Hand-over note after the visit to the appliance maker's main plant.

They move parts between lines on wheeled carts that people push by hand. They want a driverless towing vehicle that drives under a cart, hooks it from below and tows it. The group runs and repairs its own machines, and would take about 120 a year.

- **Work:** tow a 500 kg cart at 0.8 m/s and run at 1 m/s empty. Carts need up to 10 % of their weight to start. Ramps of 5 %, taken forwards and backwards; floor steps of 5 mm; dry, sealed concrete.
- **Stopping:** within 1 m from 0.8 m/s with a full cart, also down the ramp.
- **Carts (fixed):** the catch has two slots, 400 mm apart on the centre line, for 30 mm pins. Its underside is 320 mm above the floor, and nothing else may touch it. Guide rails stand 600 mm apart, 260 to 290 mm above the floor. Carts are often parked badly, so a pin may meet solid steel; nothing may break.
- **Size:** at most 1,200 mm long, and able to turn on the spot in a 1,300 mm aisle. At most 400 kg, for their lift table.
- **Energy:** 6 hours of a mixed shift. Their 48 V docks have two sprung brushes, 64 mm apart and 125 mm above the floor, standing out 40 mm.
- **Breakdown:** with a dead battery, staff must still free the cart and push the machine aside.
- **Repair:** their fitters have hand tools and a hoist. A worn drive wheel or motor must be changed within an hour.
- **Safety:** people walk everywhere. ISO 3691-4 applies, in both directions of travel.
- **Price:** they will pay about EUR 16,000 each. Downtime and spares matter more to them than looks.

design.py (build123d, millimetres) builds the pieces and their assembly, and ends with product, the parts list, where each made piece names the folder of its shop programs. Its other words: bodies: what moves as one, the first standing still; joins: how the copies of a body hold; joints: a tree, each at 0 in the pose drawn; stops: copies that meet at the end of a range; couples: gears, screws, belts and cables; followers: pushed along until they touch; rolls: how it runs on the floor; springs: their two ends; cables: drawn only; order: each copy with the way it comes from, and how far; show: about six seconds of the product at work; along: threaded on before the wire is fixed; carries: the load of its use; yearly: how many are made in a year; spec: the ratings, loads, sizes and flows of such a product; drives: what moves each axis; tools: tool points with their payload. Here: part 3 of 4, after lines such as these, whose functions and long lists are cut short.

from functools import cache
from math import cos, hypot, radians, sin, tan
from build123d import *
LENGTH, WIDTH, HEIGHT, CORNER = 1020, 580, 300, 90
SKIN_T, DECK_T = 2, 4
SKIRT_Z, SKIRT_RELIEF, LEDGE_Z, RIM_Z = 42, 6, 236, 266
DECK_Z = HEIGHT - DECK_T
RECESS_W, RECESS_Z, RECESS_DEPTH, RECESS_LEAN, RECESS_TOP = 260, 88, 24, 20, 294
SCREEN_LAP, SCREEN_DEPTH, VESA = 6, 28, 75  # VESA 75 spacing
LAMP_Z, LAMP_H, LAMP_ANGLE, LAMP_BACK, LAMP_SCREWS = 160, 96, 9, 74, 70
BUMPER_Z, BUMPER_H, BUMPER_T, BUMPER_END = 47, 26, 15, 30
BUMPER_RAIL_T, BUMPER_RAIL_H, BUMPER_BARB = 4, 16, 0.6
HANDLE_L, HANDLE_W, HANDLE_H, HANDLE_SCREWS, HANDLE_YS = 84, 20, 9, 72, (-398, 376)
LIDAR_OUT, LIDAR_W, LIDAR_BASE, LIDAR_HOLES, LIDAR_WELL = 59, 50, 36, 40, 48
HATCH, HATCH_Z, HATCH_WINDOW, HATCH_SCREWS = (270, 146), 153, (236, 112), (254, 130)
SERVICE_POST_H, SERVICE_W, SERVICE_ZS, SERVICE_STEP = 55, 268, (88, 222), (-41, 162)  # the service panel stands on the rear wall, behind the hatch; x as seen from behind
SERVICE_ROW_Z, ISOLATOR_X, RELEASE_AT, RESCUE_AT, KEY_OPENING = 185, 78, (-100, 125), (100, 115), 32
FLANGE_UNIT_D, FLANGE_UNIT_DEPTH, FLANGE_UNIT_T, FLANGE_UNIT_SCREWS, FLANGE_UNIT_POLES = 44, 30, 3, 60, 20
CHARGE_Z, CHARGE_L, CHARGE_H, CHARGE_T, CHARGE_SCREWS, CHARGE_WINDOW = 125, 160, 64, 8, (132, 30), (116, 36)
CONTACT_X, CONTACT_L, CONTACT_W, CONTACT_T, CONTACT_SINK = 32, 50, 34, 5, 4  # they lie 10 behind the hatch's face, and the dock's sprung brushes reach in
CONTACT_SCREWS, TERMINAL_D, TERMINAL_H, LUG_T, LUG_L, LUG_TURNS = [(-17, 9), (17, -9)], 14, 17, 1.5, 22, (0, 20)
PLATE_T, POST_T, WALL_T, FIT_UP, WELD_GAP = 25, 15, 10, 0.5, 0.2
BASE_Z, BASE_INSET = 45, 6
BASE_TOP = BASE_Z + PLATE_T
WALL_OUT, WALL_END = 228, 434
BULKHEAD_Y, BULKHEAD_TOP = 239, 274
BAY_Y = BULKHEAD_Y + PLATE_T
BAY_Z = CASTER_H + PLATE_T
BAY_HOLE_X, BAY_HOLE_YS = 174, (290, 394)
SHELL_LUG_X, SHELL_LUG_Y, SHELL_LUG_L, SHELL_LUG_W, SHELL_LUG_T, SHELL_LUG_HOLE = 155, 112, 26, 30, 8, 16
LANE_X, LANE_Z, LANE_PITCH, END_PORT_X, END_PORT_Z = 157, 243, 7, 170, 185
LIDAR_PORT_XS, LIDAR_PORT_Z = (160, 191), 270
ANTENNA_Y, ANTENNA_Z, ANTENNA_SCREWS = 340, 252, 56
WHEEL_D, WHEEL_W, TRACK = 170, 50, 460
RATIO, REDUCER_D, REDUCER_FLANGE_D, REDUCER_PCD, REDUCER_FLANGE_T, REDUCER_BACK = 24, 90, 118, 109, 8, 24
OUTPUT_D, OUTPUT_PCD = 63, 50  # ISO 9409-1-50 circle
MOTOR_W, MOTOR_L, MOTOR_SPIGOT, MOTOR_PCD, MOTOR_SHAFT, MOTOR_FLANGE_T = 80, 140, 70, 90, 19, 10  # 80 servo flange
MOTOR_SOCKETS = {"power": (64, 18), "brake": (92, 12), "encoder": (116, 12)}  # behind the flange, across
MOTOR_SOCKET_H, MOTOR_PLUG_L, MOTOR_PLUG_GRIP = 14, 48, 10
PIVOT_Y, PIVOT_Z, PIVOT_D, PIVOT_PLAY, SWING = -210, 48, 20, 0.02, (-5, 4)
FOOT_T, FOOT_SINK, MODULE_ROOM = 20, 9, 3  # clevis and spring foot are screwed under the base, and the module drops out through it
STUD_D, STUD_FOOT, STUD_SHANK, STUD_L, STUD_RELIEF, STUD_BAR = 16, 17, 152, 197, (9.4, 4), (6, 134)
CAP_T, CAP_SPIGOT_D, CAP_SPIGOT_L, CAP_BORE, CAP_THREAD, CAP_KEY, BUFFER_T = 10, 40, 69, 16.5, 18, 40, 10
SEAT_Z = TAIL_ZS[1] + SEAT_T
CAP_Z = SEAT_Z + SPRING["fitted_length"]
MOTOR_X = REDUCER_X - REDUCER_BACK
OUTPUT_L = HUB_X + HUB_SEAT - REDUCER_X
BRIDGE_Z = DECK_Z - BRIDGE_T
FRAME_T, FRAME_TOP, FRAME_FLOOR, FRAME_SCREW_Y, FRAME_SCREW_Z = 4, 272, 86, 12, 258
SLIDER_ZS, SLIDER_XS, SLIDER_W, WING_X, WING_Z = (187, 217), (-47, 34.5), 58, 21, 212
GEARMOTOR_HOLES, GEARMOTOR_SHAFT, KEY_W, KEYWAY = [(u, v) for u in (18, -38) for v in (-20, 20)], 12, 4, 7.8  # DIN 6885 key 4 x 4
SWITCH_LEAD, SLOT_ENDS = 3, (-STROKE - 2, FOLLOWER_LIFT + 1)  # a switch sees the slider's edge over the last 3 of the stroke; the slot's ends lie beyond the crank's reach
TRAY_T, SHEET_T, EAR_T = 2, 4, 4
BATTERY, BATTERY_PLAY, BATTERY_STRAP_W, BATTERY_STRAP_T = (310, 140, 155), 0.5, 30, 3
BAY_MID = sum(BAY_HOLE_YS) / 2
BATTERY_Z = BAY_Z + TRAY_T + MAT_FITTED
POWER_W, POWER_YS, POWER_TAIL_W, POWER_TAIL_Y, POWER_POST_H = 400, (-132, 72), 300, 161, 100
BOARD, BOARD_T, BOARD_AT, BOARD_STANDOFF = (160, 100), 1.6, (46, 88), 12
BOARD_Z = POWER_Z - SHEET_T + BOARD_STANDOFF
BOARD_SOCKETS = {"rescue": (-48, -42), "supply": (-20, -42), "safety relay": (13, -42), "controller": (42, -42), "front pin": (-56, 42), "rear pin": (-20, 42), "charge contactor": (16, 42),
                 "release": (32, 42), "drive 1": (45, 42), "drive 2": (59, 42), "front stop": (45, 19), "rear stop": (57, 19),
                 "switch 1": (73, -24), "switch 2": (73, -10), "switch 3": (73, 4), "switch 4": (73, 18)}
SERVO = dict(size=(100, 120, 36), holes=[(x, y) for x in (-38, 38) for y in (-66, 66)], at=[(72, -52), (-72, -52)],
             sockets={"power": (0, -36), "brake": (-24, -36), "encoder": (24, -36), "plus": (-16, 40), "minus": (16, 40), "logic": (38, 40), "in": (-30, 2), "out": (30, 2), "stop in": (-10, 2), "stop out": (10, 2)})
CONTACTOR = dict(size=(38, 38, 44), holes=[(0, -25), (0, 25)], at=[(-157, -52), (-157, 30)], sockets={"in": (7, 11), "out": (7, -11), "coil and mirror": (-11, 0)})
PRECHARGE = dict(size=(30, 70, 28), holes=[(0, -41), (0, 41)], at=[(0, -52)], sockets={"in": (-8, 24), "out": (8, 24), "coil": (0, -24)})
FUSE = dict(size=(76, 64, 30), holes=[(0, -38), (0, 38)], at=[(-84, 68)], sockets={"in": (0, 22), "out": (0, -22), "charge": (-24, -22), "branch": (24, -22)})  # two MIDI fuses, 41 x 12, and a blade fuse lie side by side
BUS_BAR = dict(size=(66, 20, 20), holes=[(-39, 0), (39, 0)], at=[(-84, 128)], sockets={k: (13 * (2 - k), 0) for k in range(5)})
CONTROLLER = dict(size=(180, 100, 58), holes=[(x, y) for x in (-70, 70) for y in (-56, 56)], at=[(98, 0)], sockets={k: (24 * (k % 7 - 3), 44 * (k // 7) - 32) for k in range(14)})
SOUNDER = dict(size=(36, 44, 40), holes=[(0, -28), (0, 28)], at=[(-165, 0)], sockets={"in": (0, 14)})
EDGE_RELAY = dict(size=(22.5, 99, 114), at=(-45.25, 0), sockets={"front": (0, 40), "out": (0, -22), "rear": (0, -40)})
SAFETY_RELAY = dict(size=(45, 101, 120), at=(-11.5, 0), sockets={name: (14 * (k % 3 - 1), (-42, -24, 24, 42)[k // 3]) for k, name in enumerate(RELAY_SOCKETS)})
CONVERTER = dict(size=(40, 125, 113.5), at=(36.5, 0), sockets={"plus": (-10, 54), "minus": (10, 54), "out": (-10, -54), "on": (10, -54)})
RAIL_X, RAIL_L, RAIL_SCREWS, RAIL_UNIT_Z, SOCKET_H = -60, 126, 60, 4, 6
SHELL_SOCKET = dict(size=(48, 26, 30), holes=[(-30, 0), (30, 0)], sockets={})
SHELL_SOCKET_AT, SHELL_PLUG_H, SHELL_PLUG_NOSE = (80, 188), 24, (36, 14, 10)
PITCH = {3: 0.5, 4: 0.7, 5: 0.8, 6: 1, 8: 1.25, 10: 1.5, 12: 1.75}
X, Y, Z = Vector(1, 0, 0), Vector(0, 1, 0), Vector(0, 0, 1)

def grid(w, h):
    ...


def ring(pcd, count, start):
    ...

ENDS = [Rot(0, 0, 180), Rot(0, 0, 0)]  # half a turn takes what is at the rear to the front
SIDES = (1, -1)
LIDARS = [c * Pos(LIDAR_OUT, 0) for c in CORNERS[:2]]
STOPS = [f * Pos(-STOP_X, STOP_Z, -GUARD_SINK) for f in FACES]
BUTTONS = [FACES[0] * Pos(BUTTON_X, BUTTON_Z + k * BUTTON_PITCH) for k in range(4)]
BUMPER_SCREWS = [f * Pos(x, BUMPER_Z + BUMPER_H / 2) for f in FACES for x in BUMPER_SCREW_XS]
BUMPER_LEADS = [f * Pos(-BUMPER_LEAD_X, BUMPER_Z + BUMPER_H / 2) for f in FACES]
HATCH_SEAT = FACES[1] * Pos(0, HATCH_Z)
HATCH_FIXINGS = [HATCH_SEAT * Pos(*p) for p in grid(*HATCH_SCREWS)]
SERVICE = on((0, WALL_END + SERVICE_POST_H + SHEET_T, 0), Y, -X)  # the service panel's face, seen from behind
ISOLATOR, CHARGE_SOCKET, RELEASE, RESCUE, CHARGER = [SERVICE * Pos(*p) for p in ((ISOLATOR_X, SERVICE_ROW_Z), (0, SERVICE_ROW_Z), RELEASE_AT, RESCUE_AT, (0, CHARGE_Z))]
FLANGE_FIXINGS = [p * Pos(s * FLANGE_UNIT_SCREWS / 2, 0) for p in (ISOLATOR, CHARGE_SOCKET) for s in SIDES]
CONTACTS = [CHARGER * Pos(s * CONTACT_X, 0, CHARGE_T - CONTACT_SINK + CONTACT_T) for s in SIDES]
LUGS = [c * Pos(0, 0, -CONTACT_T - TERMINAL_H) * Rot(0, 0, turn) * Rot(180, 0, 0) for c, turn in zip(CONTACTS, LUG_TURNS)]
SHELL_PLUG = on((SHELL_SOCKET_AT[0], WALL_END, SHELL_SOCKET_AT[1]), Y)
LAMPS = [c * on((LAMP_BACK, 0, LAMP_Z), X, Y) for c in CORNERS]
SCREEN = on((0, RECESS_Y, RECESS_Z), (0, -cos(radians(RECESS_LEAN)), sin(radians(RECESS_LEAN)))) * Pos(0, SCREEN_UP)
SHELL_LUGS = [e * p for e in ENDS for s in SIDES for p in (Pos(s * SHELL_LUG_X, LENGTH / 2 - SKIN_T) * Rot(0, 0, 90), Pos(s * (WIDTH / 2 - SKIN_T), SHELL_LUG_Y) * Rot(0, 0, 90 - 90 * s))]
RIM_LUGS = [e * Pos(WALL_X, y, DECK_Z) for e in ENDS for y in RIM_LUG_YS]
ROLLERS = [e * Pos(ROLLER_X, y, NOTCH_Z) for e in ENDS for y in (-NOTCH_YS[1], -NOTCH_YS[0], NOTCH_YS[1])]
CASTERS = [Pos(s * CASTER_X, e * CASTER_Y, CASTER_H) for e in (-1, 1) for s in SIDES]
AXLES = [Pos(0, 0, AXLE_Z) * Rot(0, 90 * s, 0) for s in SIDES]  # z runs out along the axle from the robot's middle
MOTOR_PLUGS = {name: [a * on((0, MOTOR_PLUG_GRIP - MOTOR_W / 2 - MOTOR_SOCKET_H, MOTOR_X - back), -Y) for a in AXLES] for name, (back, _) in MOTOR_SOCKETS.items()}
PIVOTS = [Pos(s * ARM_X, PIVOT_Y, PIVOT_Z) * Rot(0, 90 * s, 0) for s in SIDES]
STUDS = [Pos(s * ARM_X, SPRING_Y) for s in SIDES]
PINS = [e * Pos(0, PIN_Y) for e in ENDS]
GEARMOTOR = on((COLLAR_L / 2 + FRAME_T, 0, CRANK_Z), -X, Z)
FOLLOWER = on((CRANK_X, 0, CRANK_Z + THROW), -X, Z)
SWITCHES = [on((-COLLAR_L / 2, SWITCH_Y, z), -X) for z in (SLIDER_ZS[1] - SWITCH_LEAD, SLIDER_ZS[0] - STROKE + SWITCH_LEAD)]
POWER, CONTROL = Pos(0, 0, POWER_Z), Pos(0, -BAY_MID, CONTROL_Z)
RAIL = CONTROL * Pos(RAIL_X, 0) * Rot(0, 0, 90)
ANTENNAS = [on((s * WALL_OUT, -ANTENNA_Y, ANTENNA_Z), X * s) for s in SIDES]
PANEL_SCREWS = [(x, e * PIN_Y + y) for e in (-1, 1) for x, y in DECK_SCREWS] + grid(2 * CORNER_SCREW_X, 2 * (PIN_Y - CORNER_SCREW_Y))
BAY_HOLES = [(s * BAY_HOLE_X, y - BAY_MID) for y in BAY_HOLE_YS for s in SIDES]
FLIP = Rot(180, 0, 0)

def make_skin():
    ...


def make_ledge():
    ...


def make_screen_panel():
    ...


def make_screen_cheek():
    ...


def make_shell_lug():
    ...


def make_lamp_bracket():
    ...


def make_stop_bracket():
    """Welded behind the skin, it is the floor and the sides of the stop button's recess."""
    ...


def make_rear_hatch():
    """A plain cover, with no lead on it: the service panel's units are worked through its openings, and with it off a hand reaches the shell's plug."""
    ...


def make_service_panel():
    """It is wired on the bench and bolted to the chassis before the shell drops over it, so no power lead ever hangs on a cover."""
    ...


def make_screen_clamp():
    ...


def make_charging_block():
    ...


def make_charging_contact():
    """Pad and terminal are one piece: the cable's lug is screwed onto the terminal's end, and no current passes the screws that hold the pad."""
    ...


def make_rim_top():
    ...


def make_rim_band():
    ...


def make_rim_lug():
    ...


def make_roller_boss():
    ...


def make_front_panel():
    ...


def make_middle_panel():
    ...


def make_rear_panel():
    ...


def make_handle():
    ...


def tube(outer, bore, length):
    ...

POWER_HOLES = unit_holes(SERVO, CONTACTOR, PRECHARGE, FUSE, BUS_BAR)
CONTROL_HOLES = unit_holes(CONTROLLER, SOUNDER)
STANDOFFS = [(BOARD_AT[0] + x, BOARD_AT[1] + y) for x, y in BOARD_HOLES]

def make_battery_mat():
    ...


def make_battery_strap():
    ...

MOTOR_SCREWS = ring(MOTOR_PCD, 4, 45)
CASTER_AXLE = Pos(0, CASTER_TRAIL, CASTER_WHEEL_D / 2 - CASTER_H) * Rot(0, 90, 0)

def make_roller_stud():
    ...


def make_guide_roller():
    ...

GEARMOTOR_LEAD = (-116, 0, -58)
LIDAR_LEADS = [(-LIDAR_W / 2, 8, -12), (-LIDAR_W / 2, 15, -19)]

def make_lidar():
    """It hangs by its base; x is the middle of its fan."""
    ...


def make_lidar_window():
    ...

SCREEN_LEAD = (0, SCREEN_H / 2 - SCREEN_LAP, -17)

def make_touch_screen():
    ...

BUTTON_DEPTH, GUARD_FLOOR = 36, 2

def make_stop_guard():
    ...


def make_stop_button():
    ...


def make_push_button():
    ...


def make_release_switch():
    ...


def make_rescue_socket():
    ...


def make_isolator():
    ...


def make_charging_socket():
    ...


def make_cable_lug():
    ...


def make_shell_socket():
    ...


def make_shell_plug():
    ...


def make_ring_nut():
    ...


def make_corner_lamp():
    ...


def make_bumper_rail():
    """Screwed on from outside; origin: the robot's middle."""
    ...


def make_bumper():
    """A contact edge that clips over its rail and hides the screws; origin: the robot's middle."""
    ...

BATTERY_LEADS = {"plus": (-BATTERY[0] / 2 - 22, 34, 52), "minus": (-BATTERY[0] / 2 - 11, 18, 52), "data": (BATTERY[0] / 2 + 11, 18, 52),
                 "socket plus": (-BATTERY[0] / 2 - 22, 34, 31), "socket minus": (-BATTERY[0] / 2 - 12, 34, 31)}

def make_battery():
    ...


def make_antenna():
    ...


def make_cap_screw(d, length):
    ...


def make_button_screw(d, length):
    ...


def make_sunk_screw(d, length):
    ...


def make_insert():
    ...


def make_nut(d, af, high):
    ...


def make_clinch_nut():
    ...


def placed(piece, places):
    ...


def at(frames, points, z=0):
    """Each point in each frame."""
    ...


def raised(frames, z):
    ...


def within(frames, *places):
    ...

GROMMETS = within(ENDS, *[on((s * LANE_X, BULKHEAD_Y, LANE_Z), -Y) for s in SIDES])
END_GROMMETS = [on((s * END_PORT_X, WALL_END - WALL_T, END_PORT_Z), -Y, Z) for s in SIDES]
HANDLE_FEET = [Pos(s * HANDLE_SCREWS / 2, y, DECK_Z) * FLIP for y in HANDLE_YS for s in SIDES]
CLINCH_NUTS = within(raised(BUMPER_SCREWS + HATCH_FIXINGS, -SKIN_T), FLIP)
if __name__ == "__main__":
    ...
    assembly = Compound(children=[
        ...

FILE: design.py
        Location((0, BAY_MID, BAY_Z + TRAY_T)) * make_battery_mat(),  # Battery mat-1
        Location((0, BAY_MID, BATTERY_Z)) * make_battery(),  # Battery-1
        *placed(make_battery_strap(), [Pos(0, y, BAY_Z + TRAY_T) for y in BAY_HOLE_YS]),  # Battery strap
        *placed(make_cap_screw(6, 16), at([Pos(0, BAY_MID)], BAY_HOLES, BAY_Z + TRAY_T + BATTERY_STRAP_T)),  # Battery screw, thread lock
        *placed(make_antenna(), ANTENNAS),  # Antenna
        *placed(make_button_screw(4, 12), at(ANTENNAS, [(s * ANTENNA_SCREWS / 2, 0) for s in SIDES], EAR_T)),  # Antenna screw
        SHELL_PLUG * make_shell_socket(),  # Shell socket-1
        *placed(make_button_screw(4, 12), at([SHELL_PLUG], SHELL_SOCKET["holes"], EAR_T)),  # Socket screw
        SHELL_PLUG * make_shell_plug(),  # Shell plug-1

        Location((0, 0, SKIRT_Z)) * make_skin(),  # Skin-1
        Location((0, 0, LEDGE_Z)) * make_ledge(),  # Ledge-1
        Location((0, 0, 0)) * make_screen_panel(),  # Screen panel-1
        *placed(make_screen_cheek(), [Pos(s * (RECESS_W + SKIN_T) / 2, -LENGTH / 2, RECESS_Z) for s in SIDES]),  # Screen cheek
        *placed(make_shell_lug(), raised(SHELL_LUGS, BASE_TOP)),  # Shell lug
        *placed(make_button_screw(6, 35), within(SHELL_LUGS, Pos(-SHELL_LUG_HOLE, 0, BASE_Z) * FLIP)),  # Shell screw
        *placed(make_lamp_bracket(), LAMPS),  # Lamp bracket
        *placed(make_corner_lamp(), LAMPS),  # Corner lamp
        *placed(make_button_screw(4, 8), within(at(LAMPS, [(0, s * LAMP_SCREWS / 2) for s in SIDES], -SKIN_T), FLIP)),  # Lamp screw
        SCREEN * make_touch_screen(),  # Touch screen-1
        SCREEN * make_screen_clamp(),  # Screen clamp-1
        *placed(make_button_screw(4, 8), within(at([SCREEN], [(s * VESA / 2, 0) for s in SIDES], -SCREEN_DEPTH - SKIN_T), FLIP)),  # Screen screw
        *placed(make_stop_bracket(), STOPS),  # Stop bracket
        *placed(make_stop_guard(), STOPS),  # Stop guard
        *placed(make_stop_button(), STOPS),  # Emergency stop button
        BUTTONS[0] * make_push_button(),  # Power button-1
        *placed(make_push_button(), BUTTONS[1:]),  # Push button
        *placed(make_ring_nut(), within(raised(STOPS + BUTTONS, -SKIN_T) + raised([RELEASE, RESCUE], -SHEET_T), FLIP)),  # Ring nut
        *placed(make_clinch_nut(), CLINCH_NUTS),  # Clinch nut
        *placed(make_bumper_rail(), raised(ENDS, BUMPER_Z)),  # Bumper rail
        *placed(make_sunk_screw(4, 8), raised(BUMPER_SCREWS, BUMPER_RAIL_T)),  # Bumper screw
        *placed(make_bumper(), raised(ENDS, BUMPER_Z)),  # Bumper

        HATCH_SEAT * make_rear_hatch(),  # Rear hatch-1
        *placed(make_button_screw(4, 8), raised(HATCH_FIXINGS, SKIN_T)),  # Hatch screw

        SERVICE * make_service_panel(),  # Service panel-1
        *placed(make_button_screw(4, 8), raised(FLANGE_FIXINGS, FLANGE_UNIT_T)),  # Flange screw
        ISOLATOR * make_isolator(),  # Isolator-1
        CHARGE_SOCKET * make_charging_socket(),  # Charging socket-1
        RELEASE * make_release_switch(),  # Brake release switch-1
        RESCUE * make_rescue_socket(),  # Rescue socket-1
        CHARGER * make_charging_block(),  # Charging block-1
        *placed(make_charging_contact(), CONTACTS),  # Charging contact
        *placed(make_sunk_screw(5, 20), at([CHARGER], grid(*CHARGE_SCREWS), CHARGE_T) + at(CONTACTS, CONTACT_SCREWS)),  # Block screw
        *placed(make_nut(5, 8, 6.2), within(at([CHARGER], grid(*CHARGE_SCREWS), -SHEET_T) + at(CONTACTS, CONTACT_SCREWS, CONTACT_SINK - CONTACT_T - CHARGE_T), FLIP)),  # Block nut
        *placed(make_cable_lug(), LUGS),  # Cable lug
        *placed(tube(14, 6.4, LUG_T), raised(LUGS, LUG_T)),  # Lug washer
        *placed(make_button_screw(6, 12), raised(LUGS, 2 * LUG_T)),  # Lug screw

        Location((0, 0, HEIGHT)) * make_rim_top(),  # Rim top-1
        Location((0, 0, RIM_Z)) * make_rim_band(),  # Rim band-1
        *placed(make_rim_lug(), RIM_LUGS),  # Rim lug
        *placed(make_sunk_screw(8, 20), RIM_LUGS),  # Rim screw
        *placed(make_roller_boss(), ROLLERS),  # Roller boss
        *placed(make_roller_stud(), ROLLERS),  # Roller stud
        *placed(make_guide_roller(), ROLLERS),  # Guide roller
        *placed(make_lidar(), raised(LIDARS, DECK_Z)),  # Lidar
        *placed(make_lidar_window(), raised(LIDARS, DECK_Z - LIDAR_BASE)),  # Lidar window
        *placed(make_sunk_screw(3, 10), at(LIDARS, grid(LIDAR_HOLES, LIDAR_HOLES), HEIGHT)),  # Lidar screw
        Location((0, 0, HEIGHT)) * make_front_panel(),  # Front panel-1
        Location((0, 0, HEIGHT)) * make_middle_panel(),  # Middle panel-1
        Location((0, 0, HEIGHT)) * make_rear_panel(),  # Rear panel-1
        *placed(make_sunk_screw(4, 12), at([Pos()], PANEL_SCREWS, HEIGHT)),  # Panel screw
        *placed(make_handle(), [Pos(0, y, HEIGHT) for y in HANDLE_YS]),  # Handle
        *placed(make_insert(), raised(HANDLE_FEET, -DECK_T)),  # Handle insert
        *placed(make_button_screw(4, 10), HANDLE_FEET),  # Handle screw
    ])


# ---- Cables
# 48 V, 37 A rated and 74 A peak: battery - isolator - 80 A fuse - main contactor - both servo drives, and back by the bus bar (10 mm2).
#   The precharge unit fills the drives through 22 ohms for 0.5 s before the main contactor closes. Each contactor's cable brings its mirror contact back.
# 48 V, 20 A charge: rear contacts - charge contactor - 30 A fuse, and back by the bus bar (10 mm2).
#   The charging socket goes to the battery's own fused charge port (6 mm2), ahead of the isolator: a plug-in charger fills a flat battery, and feeds nothing that the isolator has cut off.
#   A plug in it opens the socket's pilot switch, on the safety relay's service input: torque is off and the main contactor open until the plug is out and the robot is reset.
# 48 V, 7 A peak: 10 A branch fuse - converter, and back by the bus bar (1.5 mm2). The power button switches the converter.
# 24 V, 4.3 A, and 11.8 A for the 1.5 s of a stroke with both pin motors at their peak: converter - IO board (2.5 mm2), whose fuses feed the controller with screen, sounder and lamps (3 A),
#   the two safety relays with lidars and coils (2 A), the drives' logic and brakes (3 A), the pin switches and charge contactor (1 A), and each pin motor's driver (5 A).
#   Each driver chops its motor's current at 3.75 A, at a start and in a jam; the controller gives a stroke up after 2.5 s.
# Wheel motor, brake and encoder: a cable each to their servo drive, plugged at the motor; CANopen and safe torque off run from drive to drive.
# Pin motors, pin switches, the charge contactor and each drive's 24 V: a cable each to the IO board, which has one to the controller and one to the safety relay.
# Bumpers: a cable each to the edge relay, which reads their 8k2 and opens two channels to the safety relay. Stop buttons and lidars: a cable each to the safety relay.
# A lidar field makes the drives brake on a ramp and stand with torque off; the contactor stays shut. A stop button or a bumper starts the same ramp, and as soon as the wheels stand,
#   after 1.5 s at most, the safety relay takes the torque off, so that the brakes close, and opens the main contactor. It cuts the pin motors at once, by the IO board's relay.
# The brake release switch springs back when it is let go. Turned either way, it opens the safety relay's service input. Held to the right, it gives 24 V to both brakes, past drives and contactor,
#   and the robot is pushed by hand; held to the left, it lowers both pins on the rescue supply. Its 24 V runs through a third contact of each stop button, so either button closes the brakes at once.
# 24 V, 9 A from outside, for a dead robot: rescue socket - IO board (1.5 mm2). It feeds the brake release switch and the pin motors' drivers, with no battery, converter or controller.
# Screen, push buttons, corner lamps, lidar data, battery data, sounder and antennas: a cable each to the controller; the three push buttons share one.
# The shell is wired on the bench. Its front leads are laid in round the posts and plugged in under the lift-out panel; its rear ones end in one plug behind the hatch.
# The runs are tied into looms; ties and most lugs and plugs are left out
RED, RETURN, SIGNAL, SAFETY, DATA = "red plastic", "black rubber", "grey plastic", "yellow plastic", "green plastic"
BEND, GATE, SLACK, BOARD_PLUG = 3.6, 22, 48, 9  # bend radius in diameters, straight length before a port, free bend behind a motor, height of the board's plugs
FRONT, REAR, LEFT, RIGHT = -1, 1, 1, -1
LOOP_Y = -152  # where the wheel motors' cables rise
WALL_RUN_Y, WALL_RUN_COLUMNS = 160, 3  # what passes right through the middle bay keeps to the wall, clear of the spring
LANES = {"plus": (RIGHT, 2, 1), "minus": (RIGHT, 1, -1), "charge plus": (RIGHT, 3, 1), "charge minus": (RIGHT, 2, -1), "rescue": (RIGHT, 1, 0),
         "data": (LEFT, 1, 1), "release": (LEFT, 1, 0), "service": (LEFT, 1, -1), "rear stop": (LEFT, 2, 1), "lamps": (LEFT, 2, 0), "stop": (LEFT, 2, -1),
         "bumper": (LEFT, 3, -1), "fields": (LEFT, 3, 1), "scan": (LEFT, 3, 0),
         "converter plus": (RIGHT, 2, 0), "converter minus": (RIGHT, -1, -1), "precharge": (RIGHT, -1, 0), "contactor": (RIGHT, -2, 1), "front stop": (RIGHT, 0, 1),
         "supply": (LEFT, 0, 0), "bus": (LEFT, -3, -1), "torque off": (LEFT, -2, 1), "safety relay": (LEFT, 0, 1), "controller": (LEFT, 0, -1)}  # side, column and row in the bulkheads' ports


def xyz(v):
    return [round(c, 3) for c in (v.position if isinstance(v, Location) else Vector(v))]


def cable(d, finish, *corners, arm=None):
    """A cable round these corners. One that starts on a swing arm hangs free in its first bend."""
    p = [Vector(c) for c in corners]
    through = [["frame", p[0], p[1] - p[0]]]
    for a, b, c in zip(p, p[1:], p[2:]):
        u, v = (b - a).normalized(), (c - b).normalized()
        if (half := radians(u.get_angle(v)) / 2) > 0.01:
            back, bulge = BEND * d * tan(half), (v - u).normalized() * BEND * d * (1 / cos(half) - 1)
            through += [["frame", b - u * back, u], *([["frame", b + bulge, u + v]] if half > 0.4 else []), ["frame", b + v * back, v]]
    through.append(["frame", p[-1], p[-1] - p[-2]])
    if arm:
        u, v = (p[1] - p[0]).normalized(), (p[2] - p[1]).normalized()
        through[:4] = [[arm, p[0], u], [arm, p[1] - u * SLACK, u], ["frame", p[1] + v * SLACK, v]]
    return {"d": d, "finish": finish, "through": [[body, xyz(point), xyz(way.normalized())] for body, point, way in through]}


def socket(plate, unit, name, n=0):
    where, foot = (unit["at"][n], 0) if "holes" in unit else (unit["at"], RAIL_UNIT_Z)
    return (plate * Pos(*where) * Pos(*unit["sockets"][name], foot + unit["size"][2] + SOCKET_H)).position


def board(name):
    return Vector(*BOARD_AT, BOARD_Z + BOARD_T + BOARD_PLUG) + Vector(*BOARD_SOCKETS[name])


def over(start, end, z):
    """Up from one socket and down into another."""
    return [start, (start.X, start.Y, z), (end.X, end.Y, z), end]


def rise(start, corners, z=None):
    """Up from a socket to the height of the first corner; from the rail's tall units, up to z and across first."""
    first = Vector(corners[0])
    return [start, (start.X, start.Y, z or first.Z), *([(first.X, start.Y, z)] if z else []), *corners]


def drop(corners, end, z=None):
    return rise(end, corners[::-1], z)[::-1]


def lane(name, *ends):
    """The way into the middle bay through the bulkhead at one end, or right through both."""
    side, column, row = LANES[name]
    way = [(0, BAY_MID + 10)] * (ends[0] == REAR) + [(0, ends[0] * (BAY_Y + GATE)), (0, ends[0] * (BULKHEAD_Y - GATE))]
    if len(ends) > 1:
        way += [*[(WALL_RUN_COLUMNS, e * WALL_RUN_Y) for e in ends], (0, ends[1] * (BULKHEAD_Y - GATE)), (0, ends[1] * (BAY_Y + GATE))]
    return [(side * (LANE_X + (column + aside) * LANE_PITCH), y, LANE_Z + row * LANE_PITCH) for aside, y in way]


def end_port(side, end, column, row, out=GATE):
    """The way in through a port of the rear wall, or round a front post."""
    return [(side * (END_PORT_X + column * LANE_PITCH), end * y, END_PORT_Z + row * LANE_PITCH) for y in (WALL_END + out, WALL_END - WALL_T - GATE)]


def lead(place, point, way, length):
    """A unit's own lead: where it leaves, and its first corner."""
    return [(place * Pos(Vector(point) + Vector(way) * s)).position for s in (0, length)]


def forward(name, start, end, z=None):
    """From a socket on the control plate to one in the middle bay."""
    return drop(rise(start, lane(name, FRONT), z), end)


def battery(name, length):
    return [*lead(Pos(0, BAY_MID, BATTERY_Z), BATTERY_LEADS[name], -Y, length), *lane(name, *((REAR, FRONT) if name == "data" else (REAR,)))[1:]]


def rear_way(corners, name, column, row, *ends):
    """From behind the rear wall through one of its ports, and on into the middle bay."""
    return [*corners, *end_port(LANES[name][0], REAR, column, row, Vector(corners[-1]).Y - WALL_END), *lane(name, REAR, *ends)]


def contact_lead(n, length):
    first, corner = lead(LUGS[n], (LUG_L, 0, 4), X, length)
    return [first, corner, (-HATCH_WINDOW[0] / 2 + 14, corner.Y - 6, CHARGE_Z + 22 + LANE_PITCH * n)]


def pole(unit, up, way, length):
    """A lead on the upper (1) or lower (-1) stud of the isolator or the charging socket."""
    return lead(unit, Vector(0, up * FLANGE_UNIT_POLES / 2, -FLANGE_UNIT_DEPTH - 4) + way * 4, way, length)


def charge_lead(name, up, length):
    """From the charging socket, under the isolator, to the battery's charge port."""
    port_end, corner = lead(Pos(0, BAY_MID, BATTERY_Z), BATTERY_LEADS[name], Y, length)
    return [*pole(CHARGE_SOCKET, up, X, 18), (22 - ISOLATOR_X, corner.Y, corner.Z), corner, port_end]


def side_lead(place, way, length, along=0):
    """A lead on the contact block of a 22 mm unit."""
    return lead(place, way * 9.5 + Z * (6 + along - BUTTON_DEPTH), way, length)


def to_plug(corners, k):
    """From the shell into the side of its plug."""
    return [*corners, *lead(SHELL_PLUG, (SHELL_SOCKET["size"][0] / 2, 6 * k - 9, SHELL_SOCKET["size"][2] + SHELL_PLUG_H / 2), X, 22)[::-1]]


def from_socket(name, k, column, row, *ends):
    """From the side of the shell's socket."""
    return rear_way(lead(SHELL_PLUG, (SHELL_SOCKET["size"][0] / 2, 6 * k - 9, 20), X, 20), name, column, row, *ends)


def motor_lead(n, name, end, z):
    first = (MOTOR_PLUGS[name][n] * Pos(0, 0, MOTOR_PLUG_L)).position
    return [first, *over(Vector(first.X, LOOP_Y, first.Z), end, z)]


def bumper_lead(n, end):
    first, corner = lead(BUMPER_LEADS[n], (0, 0, BUMPER_RAIL_T), -Z, 22)
    return [first, corner, corner + Vector(0, -10 * end, 24)]


def lamp_lead(n):
    return lead(LAMPS[n], (0, 0, 0), -Z, 18)


def lidar_lead(n, end, k):
    first, corner = lead(LIDARS[n] * Pos(0, 0, DECK_Z), LIDAR_LEADS[k], -X, 8)
    x = end * (LIDAR_PORT_XS[1] - 12 - 10 * k)
    return [first, corner, (x, corner.Y, corner.Z), (x, end * (WALL_END - WALL_T - GATE), corner.Z)]


def button_lead(n, up, length):
    return lead(BUTTONS[n], (0, up, -BUTTON_DEPTH), -Z, length)


def power_lead():
    """Up beside the buttons, clear of the caster's pad."""
    first, corner = side_lead(BUTTONS[0], -X, 14)
    return climb([first, corner, (corner.X, corner.Y, END_PORT_Z - LANE_PITCH), *end_port(LEFT, FRONT, -1, -1, 16)], 270)


def climb(corners, z):
    return [*corners, (*tuple(corners[-1])[:2], z)]


servo = lambda n, name: socket(POWER, SERVO, name, n)
main, charge = [lambda name, n=n: socket(POWER, CONTACTOR, name, n) for n in (0, 1)]
fuse, bus, precharge = [lambda name, u=u: socket(POWER, u, name) for u in (FUSE, BUS_BAR, PRECHARGE)]
relay, edge, converter = [lambda name, u=u: socket(RAIL, u, name) for u in (SAFETY_RELAY, EDGE_RELAY, CONVERTER)]
controller = lambda k: socket(CONTROL, CONTROLLER, k)
cables = [
    # Power
    cable(6, RED, *lead(Pos(0, BAY_MID, BATTERY_Z), BATTERY_LEADS["plus"], Y, 100), *pole(ISOLATOR, -1, X, 24)[::-1]),
    cable(6, RED, *drop(rear_way(pole(ISOLATOR, 1, X, 24), "plus", 0, 3), fuse("in"))),
    cable(6, RETURN, *drop(battery("minus", 24), bus(4))),
    cable(6, RED, *over(fuse("out"), main("in"), 257)),
    *[cable(6, RED, *over(main("out"), servo(n, "plus"), 247)) for n in (0, 1)],
    *[cable(6, RETURN, *over(bus(1 - n), servo(n, "minus"), 239)) for n in (0, 1)],
    *[cable(3, RED, *over(main(name), precharge(name), z)) for name, z in (("in", 237), ("out", 242))],
    cable(6, RED, *over(fuse("charge"), charge("out"), 248)),
    cable(6, RED, *drop(rear_way(contact_lead(0, 14), "charge plus", 1, 2), charge("in"))),
    cable(6, RETURN, *drop(rear_way(contact_lead(1, 36), "charge minus", 0, 2), bus(3))),
    cable(5, RED, *charge_lead("socket plus", 1, 83)),
    cable(5, RETURN, *charge_lead("socket minus", -1, 76)),
    cable(3, RED, *forward("converter plus", converter("plus"), fuse("branch"), 268)),
    cable(3, RETURN, *forward("converter minus", converter("minus"), bus(2), 268)),
    cable(7, SIGNAL, *forward("supply", converter("out"), board("supply"), 283)),
    cable(3, SIGNAL, *drop(power_lead(), converter("on"))),
    # Wheel motors and their drives
    *[cable(d, finish, *motor_lead(n, name, servo(n, name), z), arm=f"{side} arm") for n, side in enumerate(("left", "right"))
      for name, d, finish, z in (("power", 8, "orange plastic", 246), ("brake", 4, SIGNAL, 232), ("encoder", 6, DATA, 256))],
    *[cable(4, SIGNAL, *over(board(f"drive {n + 1}"), servo(n, "logic"), 232)) for n in (0, 1)],
    cable(5, DATA, *forward("bus", controller(11), servo(0, "out"))),
    cable(5, DATA, *over(servo(0, "in"), servo(1, "out"), 236)),
    cable(4, SAFETY, *forward("torque off", relay("torque off"), servo(0, "stop out"), 278)),
    cable(4, SAFETY, *over(servo(0, "stop in"), servo(1, "stop out"), 254)),
    cable(4, SAFETY, *forward("contactor", relay("contactor"), main("coil and mirror"), 278)),
    cable(3, SAFETY, *forward("precharge", relay("precharge"), precharge("coil"), 275)),
    # IO board and pin units
    cable(5, SAFETY, *forward("safety relay", relay("board"), board("safety relay"), 288)),
    cable(6, SIGNAL, *forward("controller", controller(12), board("controller"))),
    cable(4, SIGNAL, *over(board("charge contactor"), charge("coil and mirror"), 264)),
    *[cable(5, SIGNAL, *drop(climb(lead(PINS[n] * GEARMOTOR, GEARMOTOR_LEAD, -Z, 20), z), board(name))) for n, name, z in ((0, "front pin", 270), (1, "rear pin", 256))],
    *[cable(3, RETURN, *drop([*lead(PINS[n] * SWITCHES[k], (0, 0, 30), Z, out), *corners], board(f"switch {2 * n + k + 1}")))
      for n, k, out, corners in ((0, 0, 40, [(122, -150, 224), (128, 0, 224)]), (0, 1, 54, [(134, -150, 196), (132, 0, 206)]), (1, 0, 20, [(-99, 156, 226), (40, 156, 226)]), (1, 1, 20, [(-99, 158, 196), (100, 157, 208)]))],
    # The front of the shell
    cable(4, SAFETY, *drop(climb(lead(STOPS[0], (-4, 0, -BUTTON_DEPTH), -Z, 62), 279), relay("front stop"))),
    cable(3, SAFETY, *drop([*climb(lead(STOPS[0], (4, 0, -BUTTON_DEPTH), -Z, 76), LANE_Z + LANE_PITCH), *lane("front stop", FRONT)], board("front stop"))),
    cable(3, SAFETY, *drop(climb([*bumper_lead(0, FRONT), (LANE_PITCH - END_PORT_X, -WALL_END - 2 * GATE, 90), *end_port(RIGHT, FRONT, -1, -3, 2 * GATE)], 269), edge("front"))),
    *[cable(4, SIGNAL, *drop(climb([*lamp_lead(n), *end_port(side, FRONT, 1, -3, 28)], z), controller(k))) for n, side, z, k in ((0, RIGHT, 272, 8), (2, LEFT, 244, 6))],
    cable(5, DATA, *drop(lead(SCREEN, SCREEN_LEAD, Y, 30), controller(3))),
    *[cable(3, SIGNAL, *button_lead(n, 4, 14), *button_lead(n + 1, -4, 14)[::-1]) for n in (1, 2)],
    cable(4, SIGNAL, *drop(climb(button_lead(3, 4, 76), 256), controller(4))),
    # The service panel
    cable(3, SAFETY, *lead(CHARGE_SOCKET, (0, -FLANGE_UNIT_D / 2, 6 - FLANGE_UNIT_DEPTH), -Y, 14), *side_lead(RELEASE, X, 24)[::-1]),
    cable(4, SAFETY, *drop(rear_way(side_lead(RELEASE, Y, 22), "service", -1, -3, FRONT), relay("service"), 283)),
    cable(4, SIGNAL, *drop(rear_way(side_lead(RELEASE, Y, 16, 6), "release", 0, -3), board("release"))),
    cable(5, RED, *drop(rear_way(side_lead(RESCUE, Y, 14), "rescue", -1, 2), board("rescue"))),
    # The rear of the shell, and on from its socket
    cable(4, SIGNAL, *to_plug([*lamp_lead(3), (-200, 468, 228), (148, 468, 228), (148, 476, 197)], 0)),
    cable(5, SAFETY, *to_plug(side_lead(STOPS[1], X, 12), 1)),
    cable(4, SIGNAL, *to_plug([*lamp_lead(1), (190, 476, 146)], 2)),
    cable(3, SAFETY, *to_plug([*bumper_lead(1, REAR), (142, 478, 124)], 3)),
    cable(4, SAFETY, *drop(from_socket("stop", 0, 0, 3, FRONT), relay("rear stop"), 278)),
    cable(3, SAFETY, *drop(from_socket("rear stop", 1, -1, 2), board("rear stop"))),
    cable(4, SIGNAL, *drop(from_socket("lamps", 2, 0, 2, FRONT), controller(13))),
    cable(3, SAFETY, *drop(from_socket("bumper", 3, 1, 2, FRONT), edge("rear"), 269)),
    # Lidars, relays and controller
    cable(4, SAFETY, *drop(lidar_lead(0, FRONT, 0), relay("front lidar"))),
    cable(4, DATA, *drop(lidar_lead(0, FRONT, 1), controller(0))),
    cable(4, SAFETY, *drop([*lidar_lead(1, REAR, 0), *lane("fields", REAR, FRONT)], relay("rear lidar"), 288)),
    cable(4, DATA, *drop([*lidar_lead(1, REAR, 1), *lane("scan", REAR, FRONT)], controller(10))),
    cable(4, SAFETY, *over(edge("out"), relay("edges"), 289)),
    cable(4, SAFETY, *over(relay("controller"), controller(5), 283)),
    cable(4, DATA, *drop(battery("data", 24), controller(9))),
    cable(4, SIGNAL, *over(socket(CONTROL, SOUNDER, "in"), controller(7), 267)),
    *[cable(3, RETURN, *drop(climb(lead(ANTENNAS[n], (0, 0, 0), -Z, 42), z), controller(k))) for n, z, k in ((0, ANTENNA_Z - 22, 2), (1, ANTENNA_Z + 22, 1))],
]


# ---- The product
def copies(name, count, group=0):
    """The names of a run of copies: the first count of them, or the next group of as many."""
    return [f"{name}-{group * count + k + 1}" for k in range(count)]


def put(names, way, travel):
    return {"put": [names] if isinstance(names, str) else names, "from": xyz(way), "travel": travel}


def made(name, material, finish):
    return {name: {"folder": name.lower().replace(" ", "_"), "material": material, "finish": finish}}


def bought(what, finish, material, grams, *threads):
    return {"bought": what, "finish": finish, "material": material, "grams": grams, **({"threads": list(threads)} if threads else {})}


def thread(d, start, end, male=False, pitch=None):
    return {"male": male, "d": d, "pitch": pitch or PITCH[d], "from": list(start), "to": list(end)}


def tapped(d, points, z0, z1):
    return [thread(d, (x, y, z0), (x, y, z1)) for x, y in points]


def normal(place):
    return Plane(place).z_dir


S235, DC01, DX51, C45, FREE = "mild steel S235", "steel DC01", "galvanised steel DX51D", "steel C45", "free-cutting steel 11SMnPb30"
BLUE, GREY, BLACK, ZINC = "#2f7fd0 paint", "#8f9092 paint", "#202022 plastic", "zinc steel"
MADE = {
    (S235, BLUE): ["Front base", "Rear base", "Long wall", "Bulkhead", "Front caster plate", "Rear caster plate", "Nose weight", "Side weight", "Front post", "Rear wall", "Shell lug", "Rim top", "Rim lug", "Roller boss"],
    (DC01, BLUE): ["Skin", "Ledge", "Screen panel", "Screen cheek", "Lamp bracket", "Stop bracket", "Rear hatch", "Rim band"],
    (S235, GREY): ["Front panel", "Middle panel", "Rear panel"],
    (S235, ZINC): ["Pin bridge", "Spring foot", "Motor bracket", "Switch plate", "Crank", "Power plate", "Control plate", "Service panel"],
    (DX51, ZINC): ["Battery tray", "Battery strap", "Screen clamp", "Wheel guard"],
    (C45, "blackened steel"): ["Left swing arm", "Right swing arm", "Pivot clevis", "Pin slider", "Wheel hub"],
    (C45, "nickel"): ["Pin collar"],
    ("stainless steel 304", "stainless steel"): ["Collar cap"],
    (FREE, ZINC): ["Spring cap", "Spring seat", "Spring post"],
    ("alloy steel 42CrMo4", "blackened steel"): ["Pivot pin", "Spring stud"],
    ("alloy steel 42CrMo4", "chrome"): ["Towing pin"],
    ("brass C360", "brass"): ["Wiper gland"],
    ("spring steel", "blackened steel"): ["Suspension spring", "Pin spring"],
    ("TPU", "#1c1c1c plastic"): ["Tyre"],
    ("rubber NBR", "black rubber"): ["Buffer", "Pin buffer"],
    ("foam", "black rubber"): ["Battery mat"],
    ("PA12", "#606062 plastic"): ["Handle"],
    ("acetal (POM)", BLACK): ["Charging block"],
    ("brass C360", "silver"): ["Charging contact"],
    ("FR4", "green plastic"): ["IO board"],
}
STANDARD = {
    "ISO4762 M5x20": ["Reducer screw"], "ISO4762 M6x16": ["Frame screw, thread lock", "Post screw, thread lock", "Battery screw, thread lock", "Control plate screw, thread lock"], "ISO4762 M6x20": ["Motor screw", "Wheel screw, thread lock"],
    "ISO4762 M8x20": ["Caster screw, thread lock"], "ISO4762 M8x25": ["Bridge screw", "Module screw, thread lock"],
    "ISO7380 M3x6": ["Board screw"], "ISO7380 M4x6": ["Rail screw", "Guard screw"], "ISO7380 M4x8": ["Unit screw", "Lamp screw", "Screen screw", "Hatch screw", "Flange screw"], "ISO7380 M4x10": ["Handle screw"], "ISO7380 M4x12": ["Antenna screw", "Socket screw"],
    "ISO7380 M6x12": ["Plate screw, thread lock", "Strap screw, thread lock", "Lug screw"], "ISO7380 M6x30": ["Collar screw"], "ISO7380 M6x35": ["Shell screw"], "ISO7380 M8x20": ["Follower screw, thread lock"],
    "ISO10642 M3x10": ["Lidar screw", "Collar cap screw"], "ISO10642 M4x8": ["Bumper screw"], "ISO10642 M4x12": ["Panel screw", "Gearmotor screw"], "ISO10642 M5x20": ["Block screw"], "ISO10642 M8x20": ["Rim screw"],
    "ISO4026 M4x8": ["Crank set screw, thread lock"], "ISO4026 M6x16": ["Pin set screw, thread lock"], "ISO4026 M8x12": ["Pivot set screw, thread lock"], "INSERT M4x6": ["Handle insert"], "ISO2338 8x30": ["Clevis dowel"], "STANDOFF M3x12": ["Board standoff"],
    "BEARING 608": ["Follower inner ring", "Follower outer ring"], "ISO4032 M12": ["Lock nut"], "ISO4035 M8x1": ["Switch nut"], "ISO7040 M5": ["Block nut"], "CLINCH M4": ["Clinch nut"],
}
MOTOR = "servo motor 48 V 750 W 2.4 N m 3000 rpm, 80 flange, with absolute encoder and 24 V spring-applied brake 3.2 N m"
REDUCER = "planetary wheel reducer 24:1, size 90, flange output on taper roller bearings, lip seal"
CASTER, ROLLER = "twin-wheel swivel caster 75 mm, 200 kg, on ball bearings", "stud guide roller 50 x 14, polyurethane on a ball bearing"
WORM = "DC gear motor with worm, 50 frame, 24 V 60 W, 20 rpm, 12 N m at 2.5 A, self-locking, keyed 12 shaft, with suppression capacitors"
LIDAR = "2D lidar scanner 270 deg, 24 V 4 W, Ethernet and field outputs"
pieces = {name: entry for (material, finish), names in MADE.items() for n in names for name, entry in made(n, material, finish).items()}
pieces |= {name: {"bought": what} for what, names in STANDARD.items() for name in names}
pieces |= {
    "Wheel motor": bought(MOTOR, "black paint", "aluminium", 2400, *[thread(d, *[(0, -MOTOR_W / 2 - MOTOR_SOCKET_H + s, -back) for s in (0, MOTOR_PLUG_GRIP + 2)], True, 1) for back, d in MOTOR_SOCKETS.values()]),
    **{f"Motor {name} plug": bought(f"keyed screw-locked plug M{d}, {amps} A", "nickel", "brass", grams, thread(d, (0, 0, 0), (0, 0, MOTOR_PLUG_GRIP), pitch=1))
       for (name, (_, d)), amps, grams in zip(MOTOR_SOCKETS.items(), (30, 4, 2), (50, 20, 20))},

    "Wheel motor rotor": bought(MOTOR, "steel", "steel", 900),
    "Reducer case": bought(REDUCER, "steel", "steel", 2200, *tapped(6, MOTOR_SCREWS, -REDUCER_BACK, 13 - REDUCER_BACK)),
    "Reducer input": bought(REDUCER, "steel", "steel", 300),
    "Reducer output": bought(REDUCER, "steel", "steel", 1300, *tapped(6, ring(OUTPUT_PCD, 8, 0), OUTPUT_L, OUTPUT_L - 13)),
    "Caster top": bought(CASTER, ZINC, "steel", 600), "Caster fork": bought(CASTER, ZINC, "steel", 700), "Caster wheel": bought(CASTER, BLACK, "polyurethane on steel", 600),
    "Roller stud": bought(ROLLER, "steel", "steel", 25, thread(8, (0, 0, 0), (0, 0, 11), True)), "Guide roller": bought(ROLLER, BLACK, "polyurethane on steel", 60),
    "Pin gearmotor": bought(WORM, ZINC, "zinc", 1150, *tapped(4, GEARMOTOR_HOLES, 0, -10)), "Gearmotor shaft": bought(WORM, "steel", "steel", 150),
    "Follower washer": bought("small washer ISO 7092 M8", ZINC, "steel", 1.5),
    "Pivot bush": bought("wrapped dry bush ISO 3547, 20 x 23 x 20, PTFE-lined bronze", "phosphor bronze", "bronze", 16),
    "Thrust washer": bought("thrust washer 20 x 36 x 1.5, oil-filled sintered bronze", "phosphor bronze", "bronze", 7),
    "Pin bush": bought("wrapped dry bush ISO 3547, 30 x 34 x 20, PTFE-lined bronze", "phosphor bronze", "bronze", 31),
    "Flanged pin bush": bought("flanged dry bush ISO 3547, 30 x 34 x 26, PTFE-lined bronze", "phosphor bronze", "bronze", 47),
    "Pin wiper": bought("rod wiper 30 x 40 x 5/7", "black rubber", "rubber NBR", 4),
    "Guide screw, thread lock": bought("shoulder screw ISO 7379 8 x 10 M6", "blackened steel", "steel", 12, thread(6, (0, 0, 0), (0, 0, -11), True)),
    "Pin switch": bought("inductive proximity sensor M8, 24 V PNP, 3 mm range", "nickel", "brass", 15, thread(8, (0, 0, 0), (0, 0, 26), True, 1)),
    "Long standoff": bought("hexagon standoff M6 x 100, male and female", ZINC, "steel", 68, thread(6, (0, 0, 0), (0, 0, -10), True), *tapped(6, [(0, 0)], POWER_POST_H, POWER_POST_H - 11)),
    "Short standoff": bought("hexagon standoff M6 x 55, male and female", ZINC, "steel", 38, thread(6, (0, 0, 0), (0, 0, -10), True), *tapped(6, [(0, 0)], SERVICE_POST_H, SERVICE_POST_H - 11)),
    "Cable lug": bought("tinned crimp lug DIN 46235, 10 mm2, M6", "tin", "copper", 4), "Lug washer": bought("conical spring washer DIN 6796 M6", ZINC, "spring steel", 1.4),
    "Battery": bought("LiFePO4 battery 48 V 30 Ah, with BMS protection, thermistor, 100 A fuse, and a charge port with its own 30 A fuse", "dark grey paint", "steel", 15000),
    "Isolator": bought("battery isolator switch 60 V 200 A, flange mounted, with covered studs", "#cc2026 plastic", "PA6-GF30", 170),
    "Charging socket": bought("keyed two-pole charging socket 60 V 50 A, flange mounted, finger-safe, with a cap and a two-channel pilot switch that a plug opens", BLACK, "PA6-GF30", 110),
    "Rescue socket": bought("keyed two-pole panel socket 22 mm, 24 V 10 A, with a cap", BLACK, "PA6-GF30", 30, thread(22, (0, 0, 0), (0, 0, -16), True, 1.5)),
    "Shell socket": bought("keyed 16-pole socket 24 V 5 A, in a surface-mounted base", "grey plastic", "PA6-GF30", 45), "Shell plug": bought("keyed 16-pole plug 24 V 5 A, latching, with a side-entry hood", "grey plastic", "PA6", 35),
    "Servo drive": bought("servo drive 48 V, 20 A rated, 50 A peak, CANopen, with 24 V logic supply, safe stop 1, safe torque off and brake output", "black paint", "aluminium", 650),
    "Contactor": bought("DC contactor 100 A, 24 V coil with suppressor, and a mirror contact", BLACK, "PA6-GF30", 200),
    "Precharge unit": bought("precharge unit 60 V: relay with a 24 V coil, 22 ohm 25 W resistor and 3 A fuse", "aluminium", "aluminium", 110),
    "Main fuse": bought("covered holder with MIDI fuses 80 A and 30 A and a branch blade fuse 10 A, 58 V", BLACK, "PA6-GF30", 180),
    "Bus bar": bought("covered bus bar terminal 100 A, 5 studs", BLACK, "PA6-GF30", 110),
    "Controller": bought("SLAM navigation controller 24 V 25 W, with IMU, Ethernet switch, CAN, RS-485, 24 V inputs and outputs, and WiFi for outside antennas", "aluminium", "aluminium", 1300),
    "Sounder": bought("voice alarm sounder 24 V 3 W", BLACK, "ABS", 90),
    "Safety relay": bought("configurable safety relay 24 V 4 W, 6 two-channel inputs for contacts or scanners, 5 outputs with delays, contactor monitoring, DIN rail clip", "yellow plastic", "PA6", 300),
    "Edge relay": bought("safety edge relay 24 V 2 W, two 8k2 inputs, two-channel output, DIN rail clip", "yellow plastic", "PA6", 180),
    "Converter": bought("DC-DC converter 48 V to 24 V 240 W, 360 W for 3 s, with remote on and off, DIN rail clip", "aluminium", "aluminium", 760),
    "End clamp": bought("end clamp for a TS35 rail", "grey plastic", "PA6", 6),
    "DIN rail": bought("DIN rail TS35 x 7.5", ZINC, "steel", 35),
    "Antenna": bought("flat WiFi antenna 2.4 and 5 GHz, for metal walls", BLACK, "ABS", 15),
    "Grommet": bought("oval push-in grommet 64 x 32 for a 25 wall", "black rubber", "rubber", 14), "End grommet": bought("oval push-in grommet 64 x 32 for a 10 wall", "black rubber", "rubber", 8),
    "Static strap": bought("conductive rubber static strap", "black rubber", "rubber", 8),
    "Lidar": bought(LIDAR, "#2a2a2a plastic", "aluminium", 100, *tapped(3, grid(LIDAR_HOLES, LIDAR_HOLES), 0, -7)), "Lidar window": bought(LIDAR, "#b01418 plastic", "PC", 30),
    "Touch screen": bought("touch screen 9 inch, 24 V 8 W, Ethernet, with a foam gasket behind its bezel", "#222228 plastic", "glass and aluminium", 900, *tapped(4, [(s * VESA / 2, 0) for s in SIDES], -SCREEN_DEPTH, 8 - SCREEN_DEPTH)),
    "Emergency stop button": bought("emergency stop button 22 mm, 3 NC, 24 V 3 A", "#cc2026 plastic", "PA6", 50, thread(22, (0, 0, 0), (0, 0, -16), True, 1.5)),
    "Stop guard": bought("two-lobed guard for a 22 mm stop button", "#e0cf1e plastic", "PA6", 30),
    "Power button": bought("latching push button switch 22 mm, 48 V 1 A", "#7ccb22 plastic", "PC", 25, thread(22, (0, 0, 0), (0, 0, -16), True, 1.5)),
    "Push button": bought("lit push button 22 mm, 24 V 3 A", "#7ccb22 plastic", "PC", 25, thread(22, (0, 0, 0), (0, 0, -16), True, 1.5)),
    "Brake release switch": bought("key switch 22 mm, three positions with spring return to the middle, 2 NC and 2 NO, 24 V 3 A", BLACK, "PA6", 45, thread(22, (0, 0, 0), (0, 0, -16), True, 1.5)),
    "Ring nut": bought("knurled ring nut M22 x 1.5", BLACK, "PA6", 3, thread(22, (0, 0, 0), (0, 0, 7), pitch=1.5)),
    "Corner lamp": bought("LED signal bar 24 V 1.5 W, 95 x 13", "#2c4470 plastic", "aluminium and PC", 35, *tapped(4, [(0, s * LAMP_SCREWS / 2) for s in SIDES], 0, 8)),
    "Bumper": bought("safety edge switch 26 x 15, clip-on EPDM profile, trips within 3 mm, 8k2 end resistor", "#1a1a1a plastic", "rubber EPDM", 260),
    "Bumper rail": bought("aluminium clip rail for a safety edge, bent and drilled to order", "black paint", "aluminium", 110),
}
pieces["Spring stud"]["threads"] = [thread(12, (0, 0, -STUD_RELIEF[1]), (0, 0, -STUD_FOOT), True), thread(12, (0, 0, STUD_SHANK + STUD_RELIEF[1]), (0, 0, STUD_L), True)]
pieces["Spring cap"]["threads"] = tapped(12, [(0, 0)], CAP_T, CAP_T - CAP_THREAD)
pieces["Spring foot"]["threads"] = tapped(12, [(0, 0)], 0, -FOOT_T)

bodies, joints, joins, stops, couples, followers, springs, drives, wheels = {"frame": []}, [], [], [], [], [], [], [], []


def hinge(name, on_body, place, axis, members, **more):
    bodies[name] = members
    joints.append({"name": name, "type": "hinge", "on": on_body, "moves": name, "at": xyz(place), "axis": xyz(axis), **more})


# The chassis is MIG welded, the shell and the rim TIG welded and ground flush.
for wall in copies("Long wall", 2):
    joins += [[wall, other, "weld"] for other in ("Front base-1", "Rear base-1", "Rear wall-1", *copies("Bulkhead", 2), "Front caster plate-1", "Rear caster plate-1")]
joins += [["Bulkhead-1", "Front base-1", "weld"], ["Bulkhead-2", "Rear base-1", "weld"], ["Rear wall-1", "Rear caster plate-1", "weld"], ["Nose weight-1", "Front base-1", "weld"]]
joins += [[f"{piece}-{n}", other, "weld"] for piece in ("Front post", "Side weight") for n in (1, 2) for other in ("Front caster plate-1", f"Long wall-{n}")]
joins += [["Bulkhead-1", "Front caster plate-1", "weld"], ["Bulkhead-2", "Rear caster plate-1", "weld"]]
joins += [[c, "Skin-1", "weld"] for c in ("Ledge-1", "Screen panel-1", *copies("Screen cheek", 2), *copies("Shell lug", len(SHELL_LUGS)), *copies("Lamp bracket", 4), *copies("Stop bracket", 2))]
joins += [[c, "Screen panel-1", "weld"] for c in copies("Screen cheek", 2)]
joins += [[c, "Rim top-1", "weld"] for c in ("Rim band-1", *copies("Rim lug", 6), *copies("Roller boss", 6))]
grommets = copies("Grommet", 4) + copies("End grommet", 2)
joins += [[g, wall, "snap"] for g, wall in zip(grommets, ["Bulkhead-1"] * 2 + ["Bulkhead-2"] * 2 + ["Rear wall-1"] * 2)]
joins += [[c, "Power plate-1", "press"] for c in copies("Board standoff", len(STANDOFFS))]
joins += [[c, "DIN rail-1", "clamp"] for c in ("Edge relay-1", "Safety relay-1", "Converter-1", *copies("End clamp", 3))]
clinch_nuts = copies("Clinch nut", len(CLINCH_NUTS))
joins += [[c, "Skin-1", "press"] for c in clinch_nuts]
joins += [[f"Bumper-{n}", f"Bumper rail-{n}", "snap"] for n in (1, 2)] + [["Shell plug-1", "Shell socket-1", "snap"]]
joins += [["Front panel-1", c, "rests"] for c in ("Long wall-1", "Long wall-2", "Pin bridge-1")]
joins += [[c, f"Handle-{k + 1}", "press"] for k in (0, 1) for c in copies("Handle insert", 2, k)]  # they are melted in with a hot tip
joins += [["Battery mat-1", "Battery tray-1", "glue"]]

module_steps, pin_steps = [], []
for k, (side, s) in enumerate(zip(("left", "right"), SIDES)):
    n, out, arm = k + 1, X * s, f"{side.capitalize()} swing arm-1"
    reducer, motor = [f"Reducer {part}-{n}" for part in ("case", "input", "output")], [f"Wheel motor-{n}", f"Wheel motor rotor-{n}"]
    bushes, washers, dowels, plugs = copies("Pivot bush", 2, k), copies("Thrust washer", 2, k), copies("Clevis dowel", 2, k), [f"Motor {name} plug-{n}" for name in MOTOR_SOCKETS]
    hinge(f"{side} arm", "frame", PIVOTS[k], X, [arm, f"Pivot pin-{n}", f"Pivot set screw, thread lock-{n}", *washers, f"Spring seat-{n}", reducer[0], motor[0], *plugs,
                                                 *copies("Reducer screw", 8, k), *copies("Motor screw", 4, k)], range=list(SWING))
    hinge(f"{side} wheel", f"{side} arm", AXLES[k] * Pos(0, 0, TRACK / 2), X, [reducer[2], f"Wheel hub-{n}", f"Tyre-{n}", *copies("Wheel screw, thread lock", 8, k)])
    hinge(f"{side} rotor", f"{side} arm", AXLES[k] * Pos(0, 0, MOTOR_X), X, [motor[1], reducer[1]])
    couples.append({"follows": f"{side} rotor", "drive": f"{side} wheel", "ratio": RATIO, "between": reducer[1:], "unit": True})
    drives.append({"joint": f"{side} wheel", "by": motor, "rated": 48, "peak": 97, "speed": 750, "brake": True})
    wheels.append([f"{side} wheel", f"Tyre-{n}"])
    stops += [{"joint": f"{side} arm", "at": SWING[0], "between": [arm, f"Buffer-{n}"]}, {"joint": f"{side} arm", "at": SWING[1], "between": [f"Spring seat-{n}", f"Buffer-{n + 2}"]}]
    springs.append({"copy": f"Suspension spring-{n}", "from": [f"{side} arm", xyz(STUDS[k] * Pos(0, 0, SEAT_Z))], "to": ["frame", xyz(STUDS[k] * Pos(0, 0, CAP_Z))]})
    joins += [[b, f"Pivot clevis-{n}", "press"] for b in bushes] + [[d, "Front base-1", "press"] for d in dowels] + [[w, arm, "glue"] for w in washers]
    joins += [[f"Tyre-{n}", f"Wheel hub-{n}", "overmould"], [f"Buffer-{n + 2}", f"Spring cap-{n}", "glue"], [f"Buffer-{n}", f"Spring foot-{n}", "glue"]]
    # The module goes in from below, complete with wheel and set spring. Six screws and three plugs let it out again, for a new tyre, motor or bush.
    module_steps += [
        {"group": f"{side} wheel", "steps": [{"put": [f"Wheel hub-{n}"]}, {"put": [f"Tyre-{n}"], "in_place": "poured"}]},  # the tyre is injected round the hub in its mould
        {"group": f"{side} clevis", "steps": [{"put": [f"Pivot clevis-{n}"]}, put(bushes[0], -out, 30), put(bushes[1], out, 30)]},
        {"group": f"{side} foot", "steps": [{"put": [f"Spring foot-{n}"]}, put(f"Buffer-{n}", Z, 20), put(f"Spring stud-{n}", Z, 40)]},
        {"group": f"{side} cap", "steps": [{"put": [f"Spring cap-{n}"]}, put(f"Buffer-{n + 2}", -Z, 20)]},
        {"group": f"{side} drive", "steps": [
            {"put": [arm]}, put(washers[0], -out, 10), put(washers[1], out, 10), put(f"@{side} clevis", -Y, 60), put(f"Pivot pin-{n}", out, 95), put(f"Pivot set screw, thread lock-{n}", -Z, 20),
            put(reducer, -out, 110), put(copies("Reducer screw", 8, k), -out, 40), put(motor, -out, 50), put(copies("Motor screw", 4, k), -out, 140),
            put(f"@{side} wheel", out, 60), put(copies("Wheel screw, thread lock", 8, k), out, 40),
            put(f"Spring seat-{n}", Z, 30), put(f"@{side} foot", -Z, 170), put(f"Suspension spring-{n}", Z, 140), put(f"@{side} cap", Z, 110), put(f"Lock nut-{n}", Z, 20)]},
        put(dowels, -Z, 30), put(f"@{side} drive", -Z, 230), put(copies("Module screw, thread lock", 6, k), -Z, 40), put(plugs, -Y, 15)]

for k, (end, e) in enumerate((("front", -1), ("rear", 1))):
    n, out, screws = k + 1, X * e, copies("Frame screw, thread lock", 4, k)
    gearmotor, follower = [f"Pin gearmotor-{n}", f"Gearmotor shaft-{n}"], [f"Follower inner ring-{n}", f"Follower outer ring-{n}"]
    hinge(f"{end} crank", "frame", PINS[k] * GEARMOTOR, X, [gearmotor[1], f"Crank-{n}", f"Crank set screw, thread lock-{n}", f"Follower washer-{n}", follower[0], f"Follower screw, thread lock-{n}"])
    hinge(f"{end} follower", f"{end} crank", PINS[k] * FOLLOWER, X, [follower[1]])
    bodies[f"{end} pin"] = [f"Towing pin-{n}", f"Pin slider-{n}", f"Pin buffer-{n}", f"Pin set screw, thread lock-{n}", f"Guide screw, thread lock-{n}"]
    joints.append({"name": f"{end} pin", "type": "slide", "on": "frame", "moves": f"{end} pin", "at": xyz(PINS[k] * Pos(0, 0, BRIDGE_Z)), "axis": xyz(Z), "range": [SLOT_ENDS[0], 0]})
    followers.append({"joint": f"{end} pin", "between": [f"Pin slider-{n}", follower[1]], "toward": 1})
    stops += [{"joint": f"{end} pin", "at": SLOT_ENDS[0], "between": [f"Guide screw, thread lock-{n}", f"Switch plate-{n}"]}, {"joint": f"{end} pin", "at": 0, "between": [f"Pin buffer-{n}", f"Flanged pin bush-{n}"]}]
    springs.append({"copy": f"Pin spring-{n}", "from": ["frame", xyz(PINS[k] * Pos(0, 0, FRAME_FLOOR))], "to": [f"{end} pin", xyz(PINS[k] * Pos(0, 0, SLIDER_ZS[0]))]})
    drives.append({"joint": f"{end} crank", "by": gearmotor, "rated": 12, "peak": 18, "speed": 120, "brake": False})
    joins += [[f"{bush}-{n}", f"Pin collar-{n}", "press"] for bush in ("Pin bush", "Flanged pin bush")]
    pin_steps += [
        {"group": f"{end} pin drive", "steps": [
            {"put": [f"Motor bracket-{n}"]}, put(gearmotor, out, 30), put(copies("Gearmotor screw", 4, k), -out, 20), put(f"Crank-{n}", -out, 20), put(f"Crank set screw, thread lock-{n}", Y * e, 15),
            put(f"Follower washer-{n}", -out, 20), put(follower, -out, 20), put(f"Follower screw, thread lock-{n}", -out, 25),
            put(f"Spring post-{n}", Z, 20), put(f"Post screw, thread lock-{n}", -Z, 25), put(f"Pin spring-{n}", Z, 60)]},
        {"group": f"{end} pin unit", "steps": [
            {"put": [f"Pin collar-{n}"]}, put(f"Flanged pin bush-{n}", -Z, 35), put(f"Pin bush-{n}", Z, 40), put(f"Pin wiper-{n}", Z, 20), put(f"Wiper gland-{n}", Z, 20),
            put(f"Towing pin-{n}", Z, 130), put(f"Pin buffer-{n}", -Z, 50), put(f"Pin slider-{n}", -Z, 50), put(f"Pin set screw, thread lock-{n}", -Y * e, 25),
            put(f"@{end} pin drive", out, 90), put(screws[:2], out, 25), put(f"Switch plate-{n}", -out, 20), put(screws[2:], -out, 25), put(f"Guide screw, thread lock-{n}", -out, 25),
            put(copies("Pin switch", 2, k), -out, 20), put(copies("Switch nut", 2, k), -out, 35), put(f"Pin bridge-{n}", Z, 80), put(copies("Collar screw", 4, k), Z, 40),
            put(f"Collar cap-{n}", Z, 50), put(copies("Collar cap screw", 4, k), Z, 20)]},
        put(f"@{end} pin unit", Z, 230), put(copies("Bridge screw", 4, k), Z, 40)]

for n, place in enumerate(CASTERS, 1):
    hinge(f"caster {n}", "frame", place, Z, [f"Caster fork-{n}"])
    hinge(f"caster wheel {n}", f"caster {n}", place * CASTER_AXLE, X, [f"Caster wheel-{n}"])
    wheels.append([f"caster wheel {n}", f"Caster wheel-{n}"])
for n, place in enumerate(ROLLERS, 1):
    hinge(f"guide roller {n}", "frame", place, Z, [f"Guide roller-{n}"])

chassis_steps = [
    {"put": ["Front base-1"]}, put("Nose weight-1", Z, 30), put("Bulkhead-1", Z, 30), put(copies("Long wall", 2), Z, 240), put("Rear base-1", -Z, 30), put("Bulkhead-2", Z, 260),
    put("Front caster plate-1", -Y, 200), put("Rear caster plate-1", Y, 200), put([*copies("Front post", 2), *copies("Side weight", 2), "Rear wall-1"], Z, 190),
    *[put(g, normal(p), 25) for g, p in zip(grommets, GROMMETS + END_GROMMETS)],
    *[put([f"Caster {part}-{n}" for part in ("top", "fork", "wheel")], -Z, 120) for n in (1, 2, 3, 4)], put(copies("Caster screw, thread lock", 16), -Z, 100), put("Static strap-1", -Z, 20), put("Strap screw, thread lock-1", -Z, 20),
    put("Shell socket-1", Y, 20), put(copies("Socket screw", 2), Y, 40)]
unit_screws = copies("Unit screw", len(POWER_HOLES + CONTROL_HOLES))
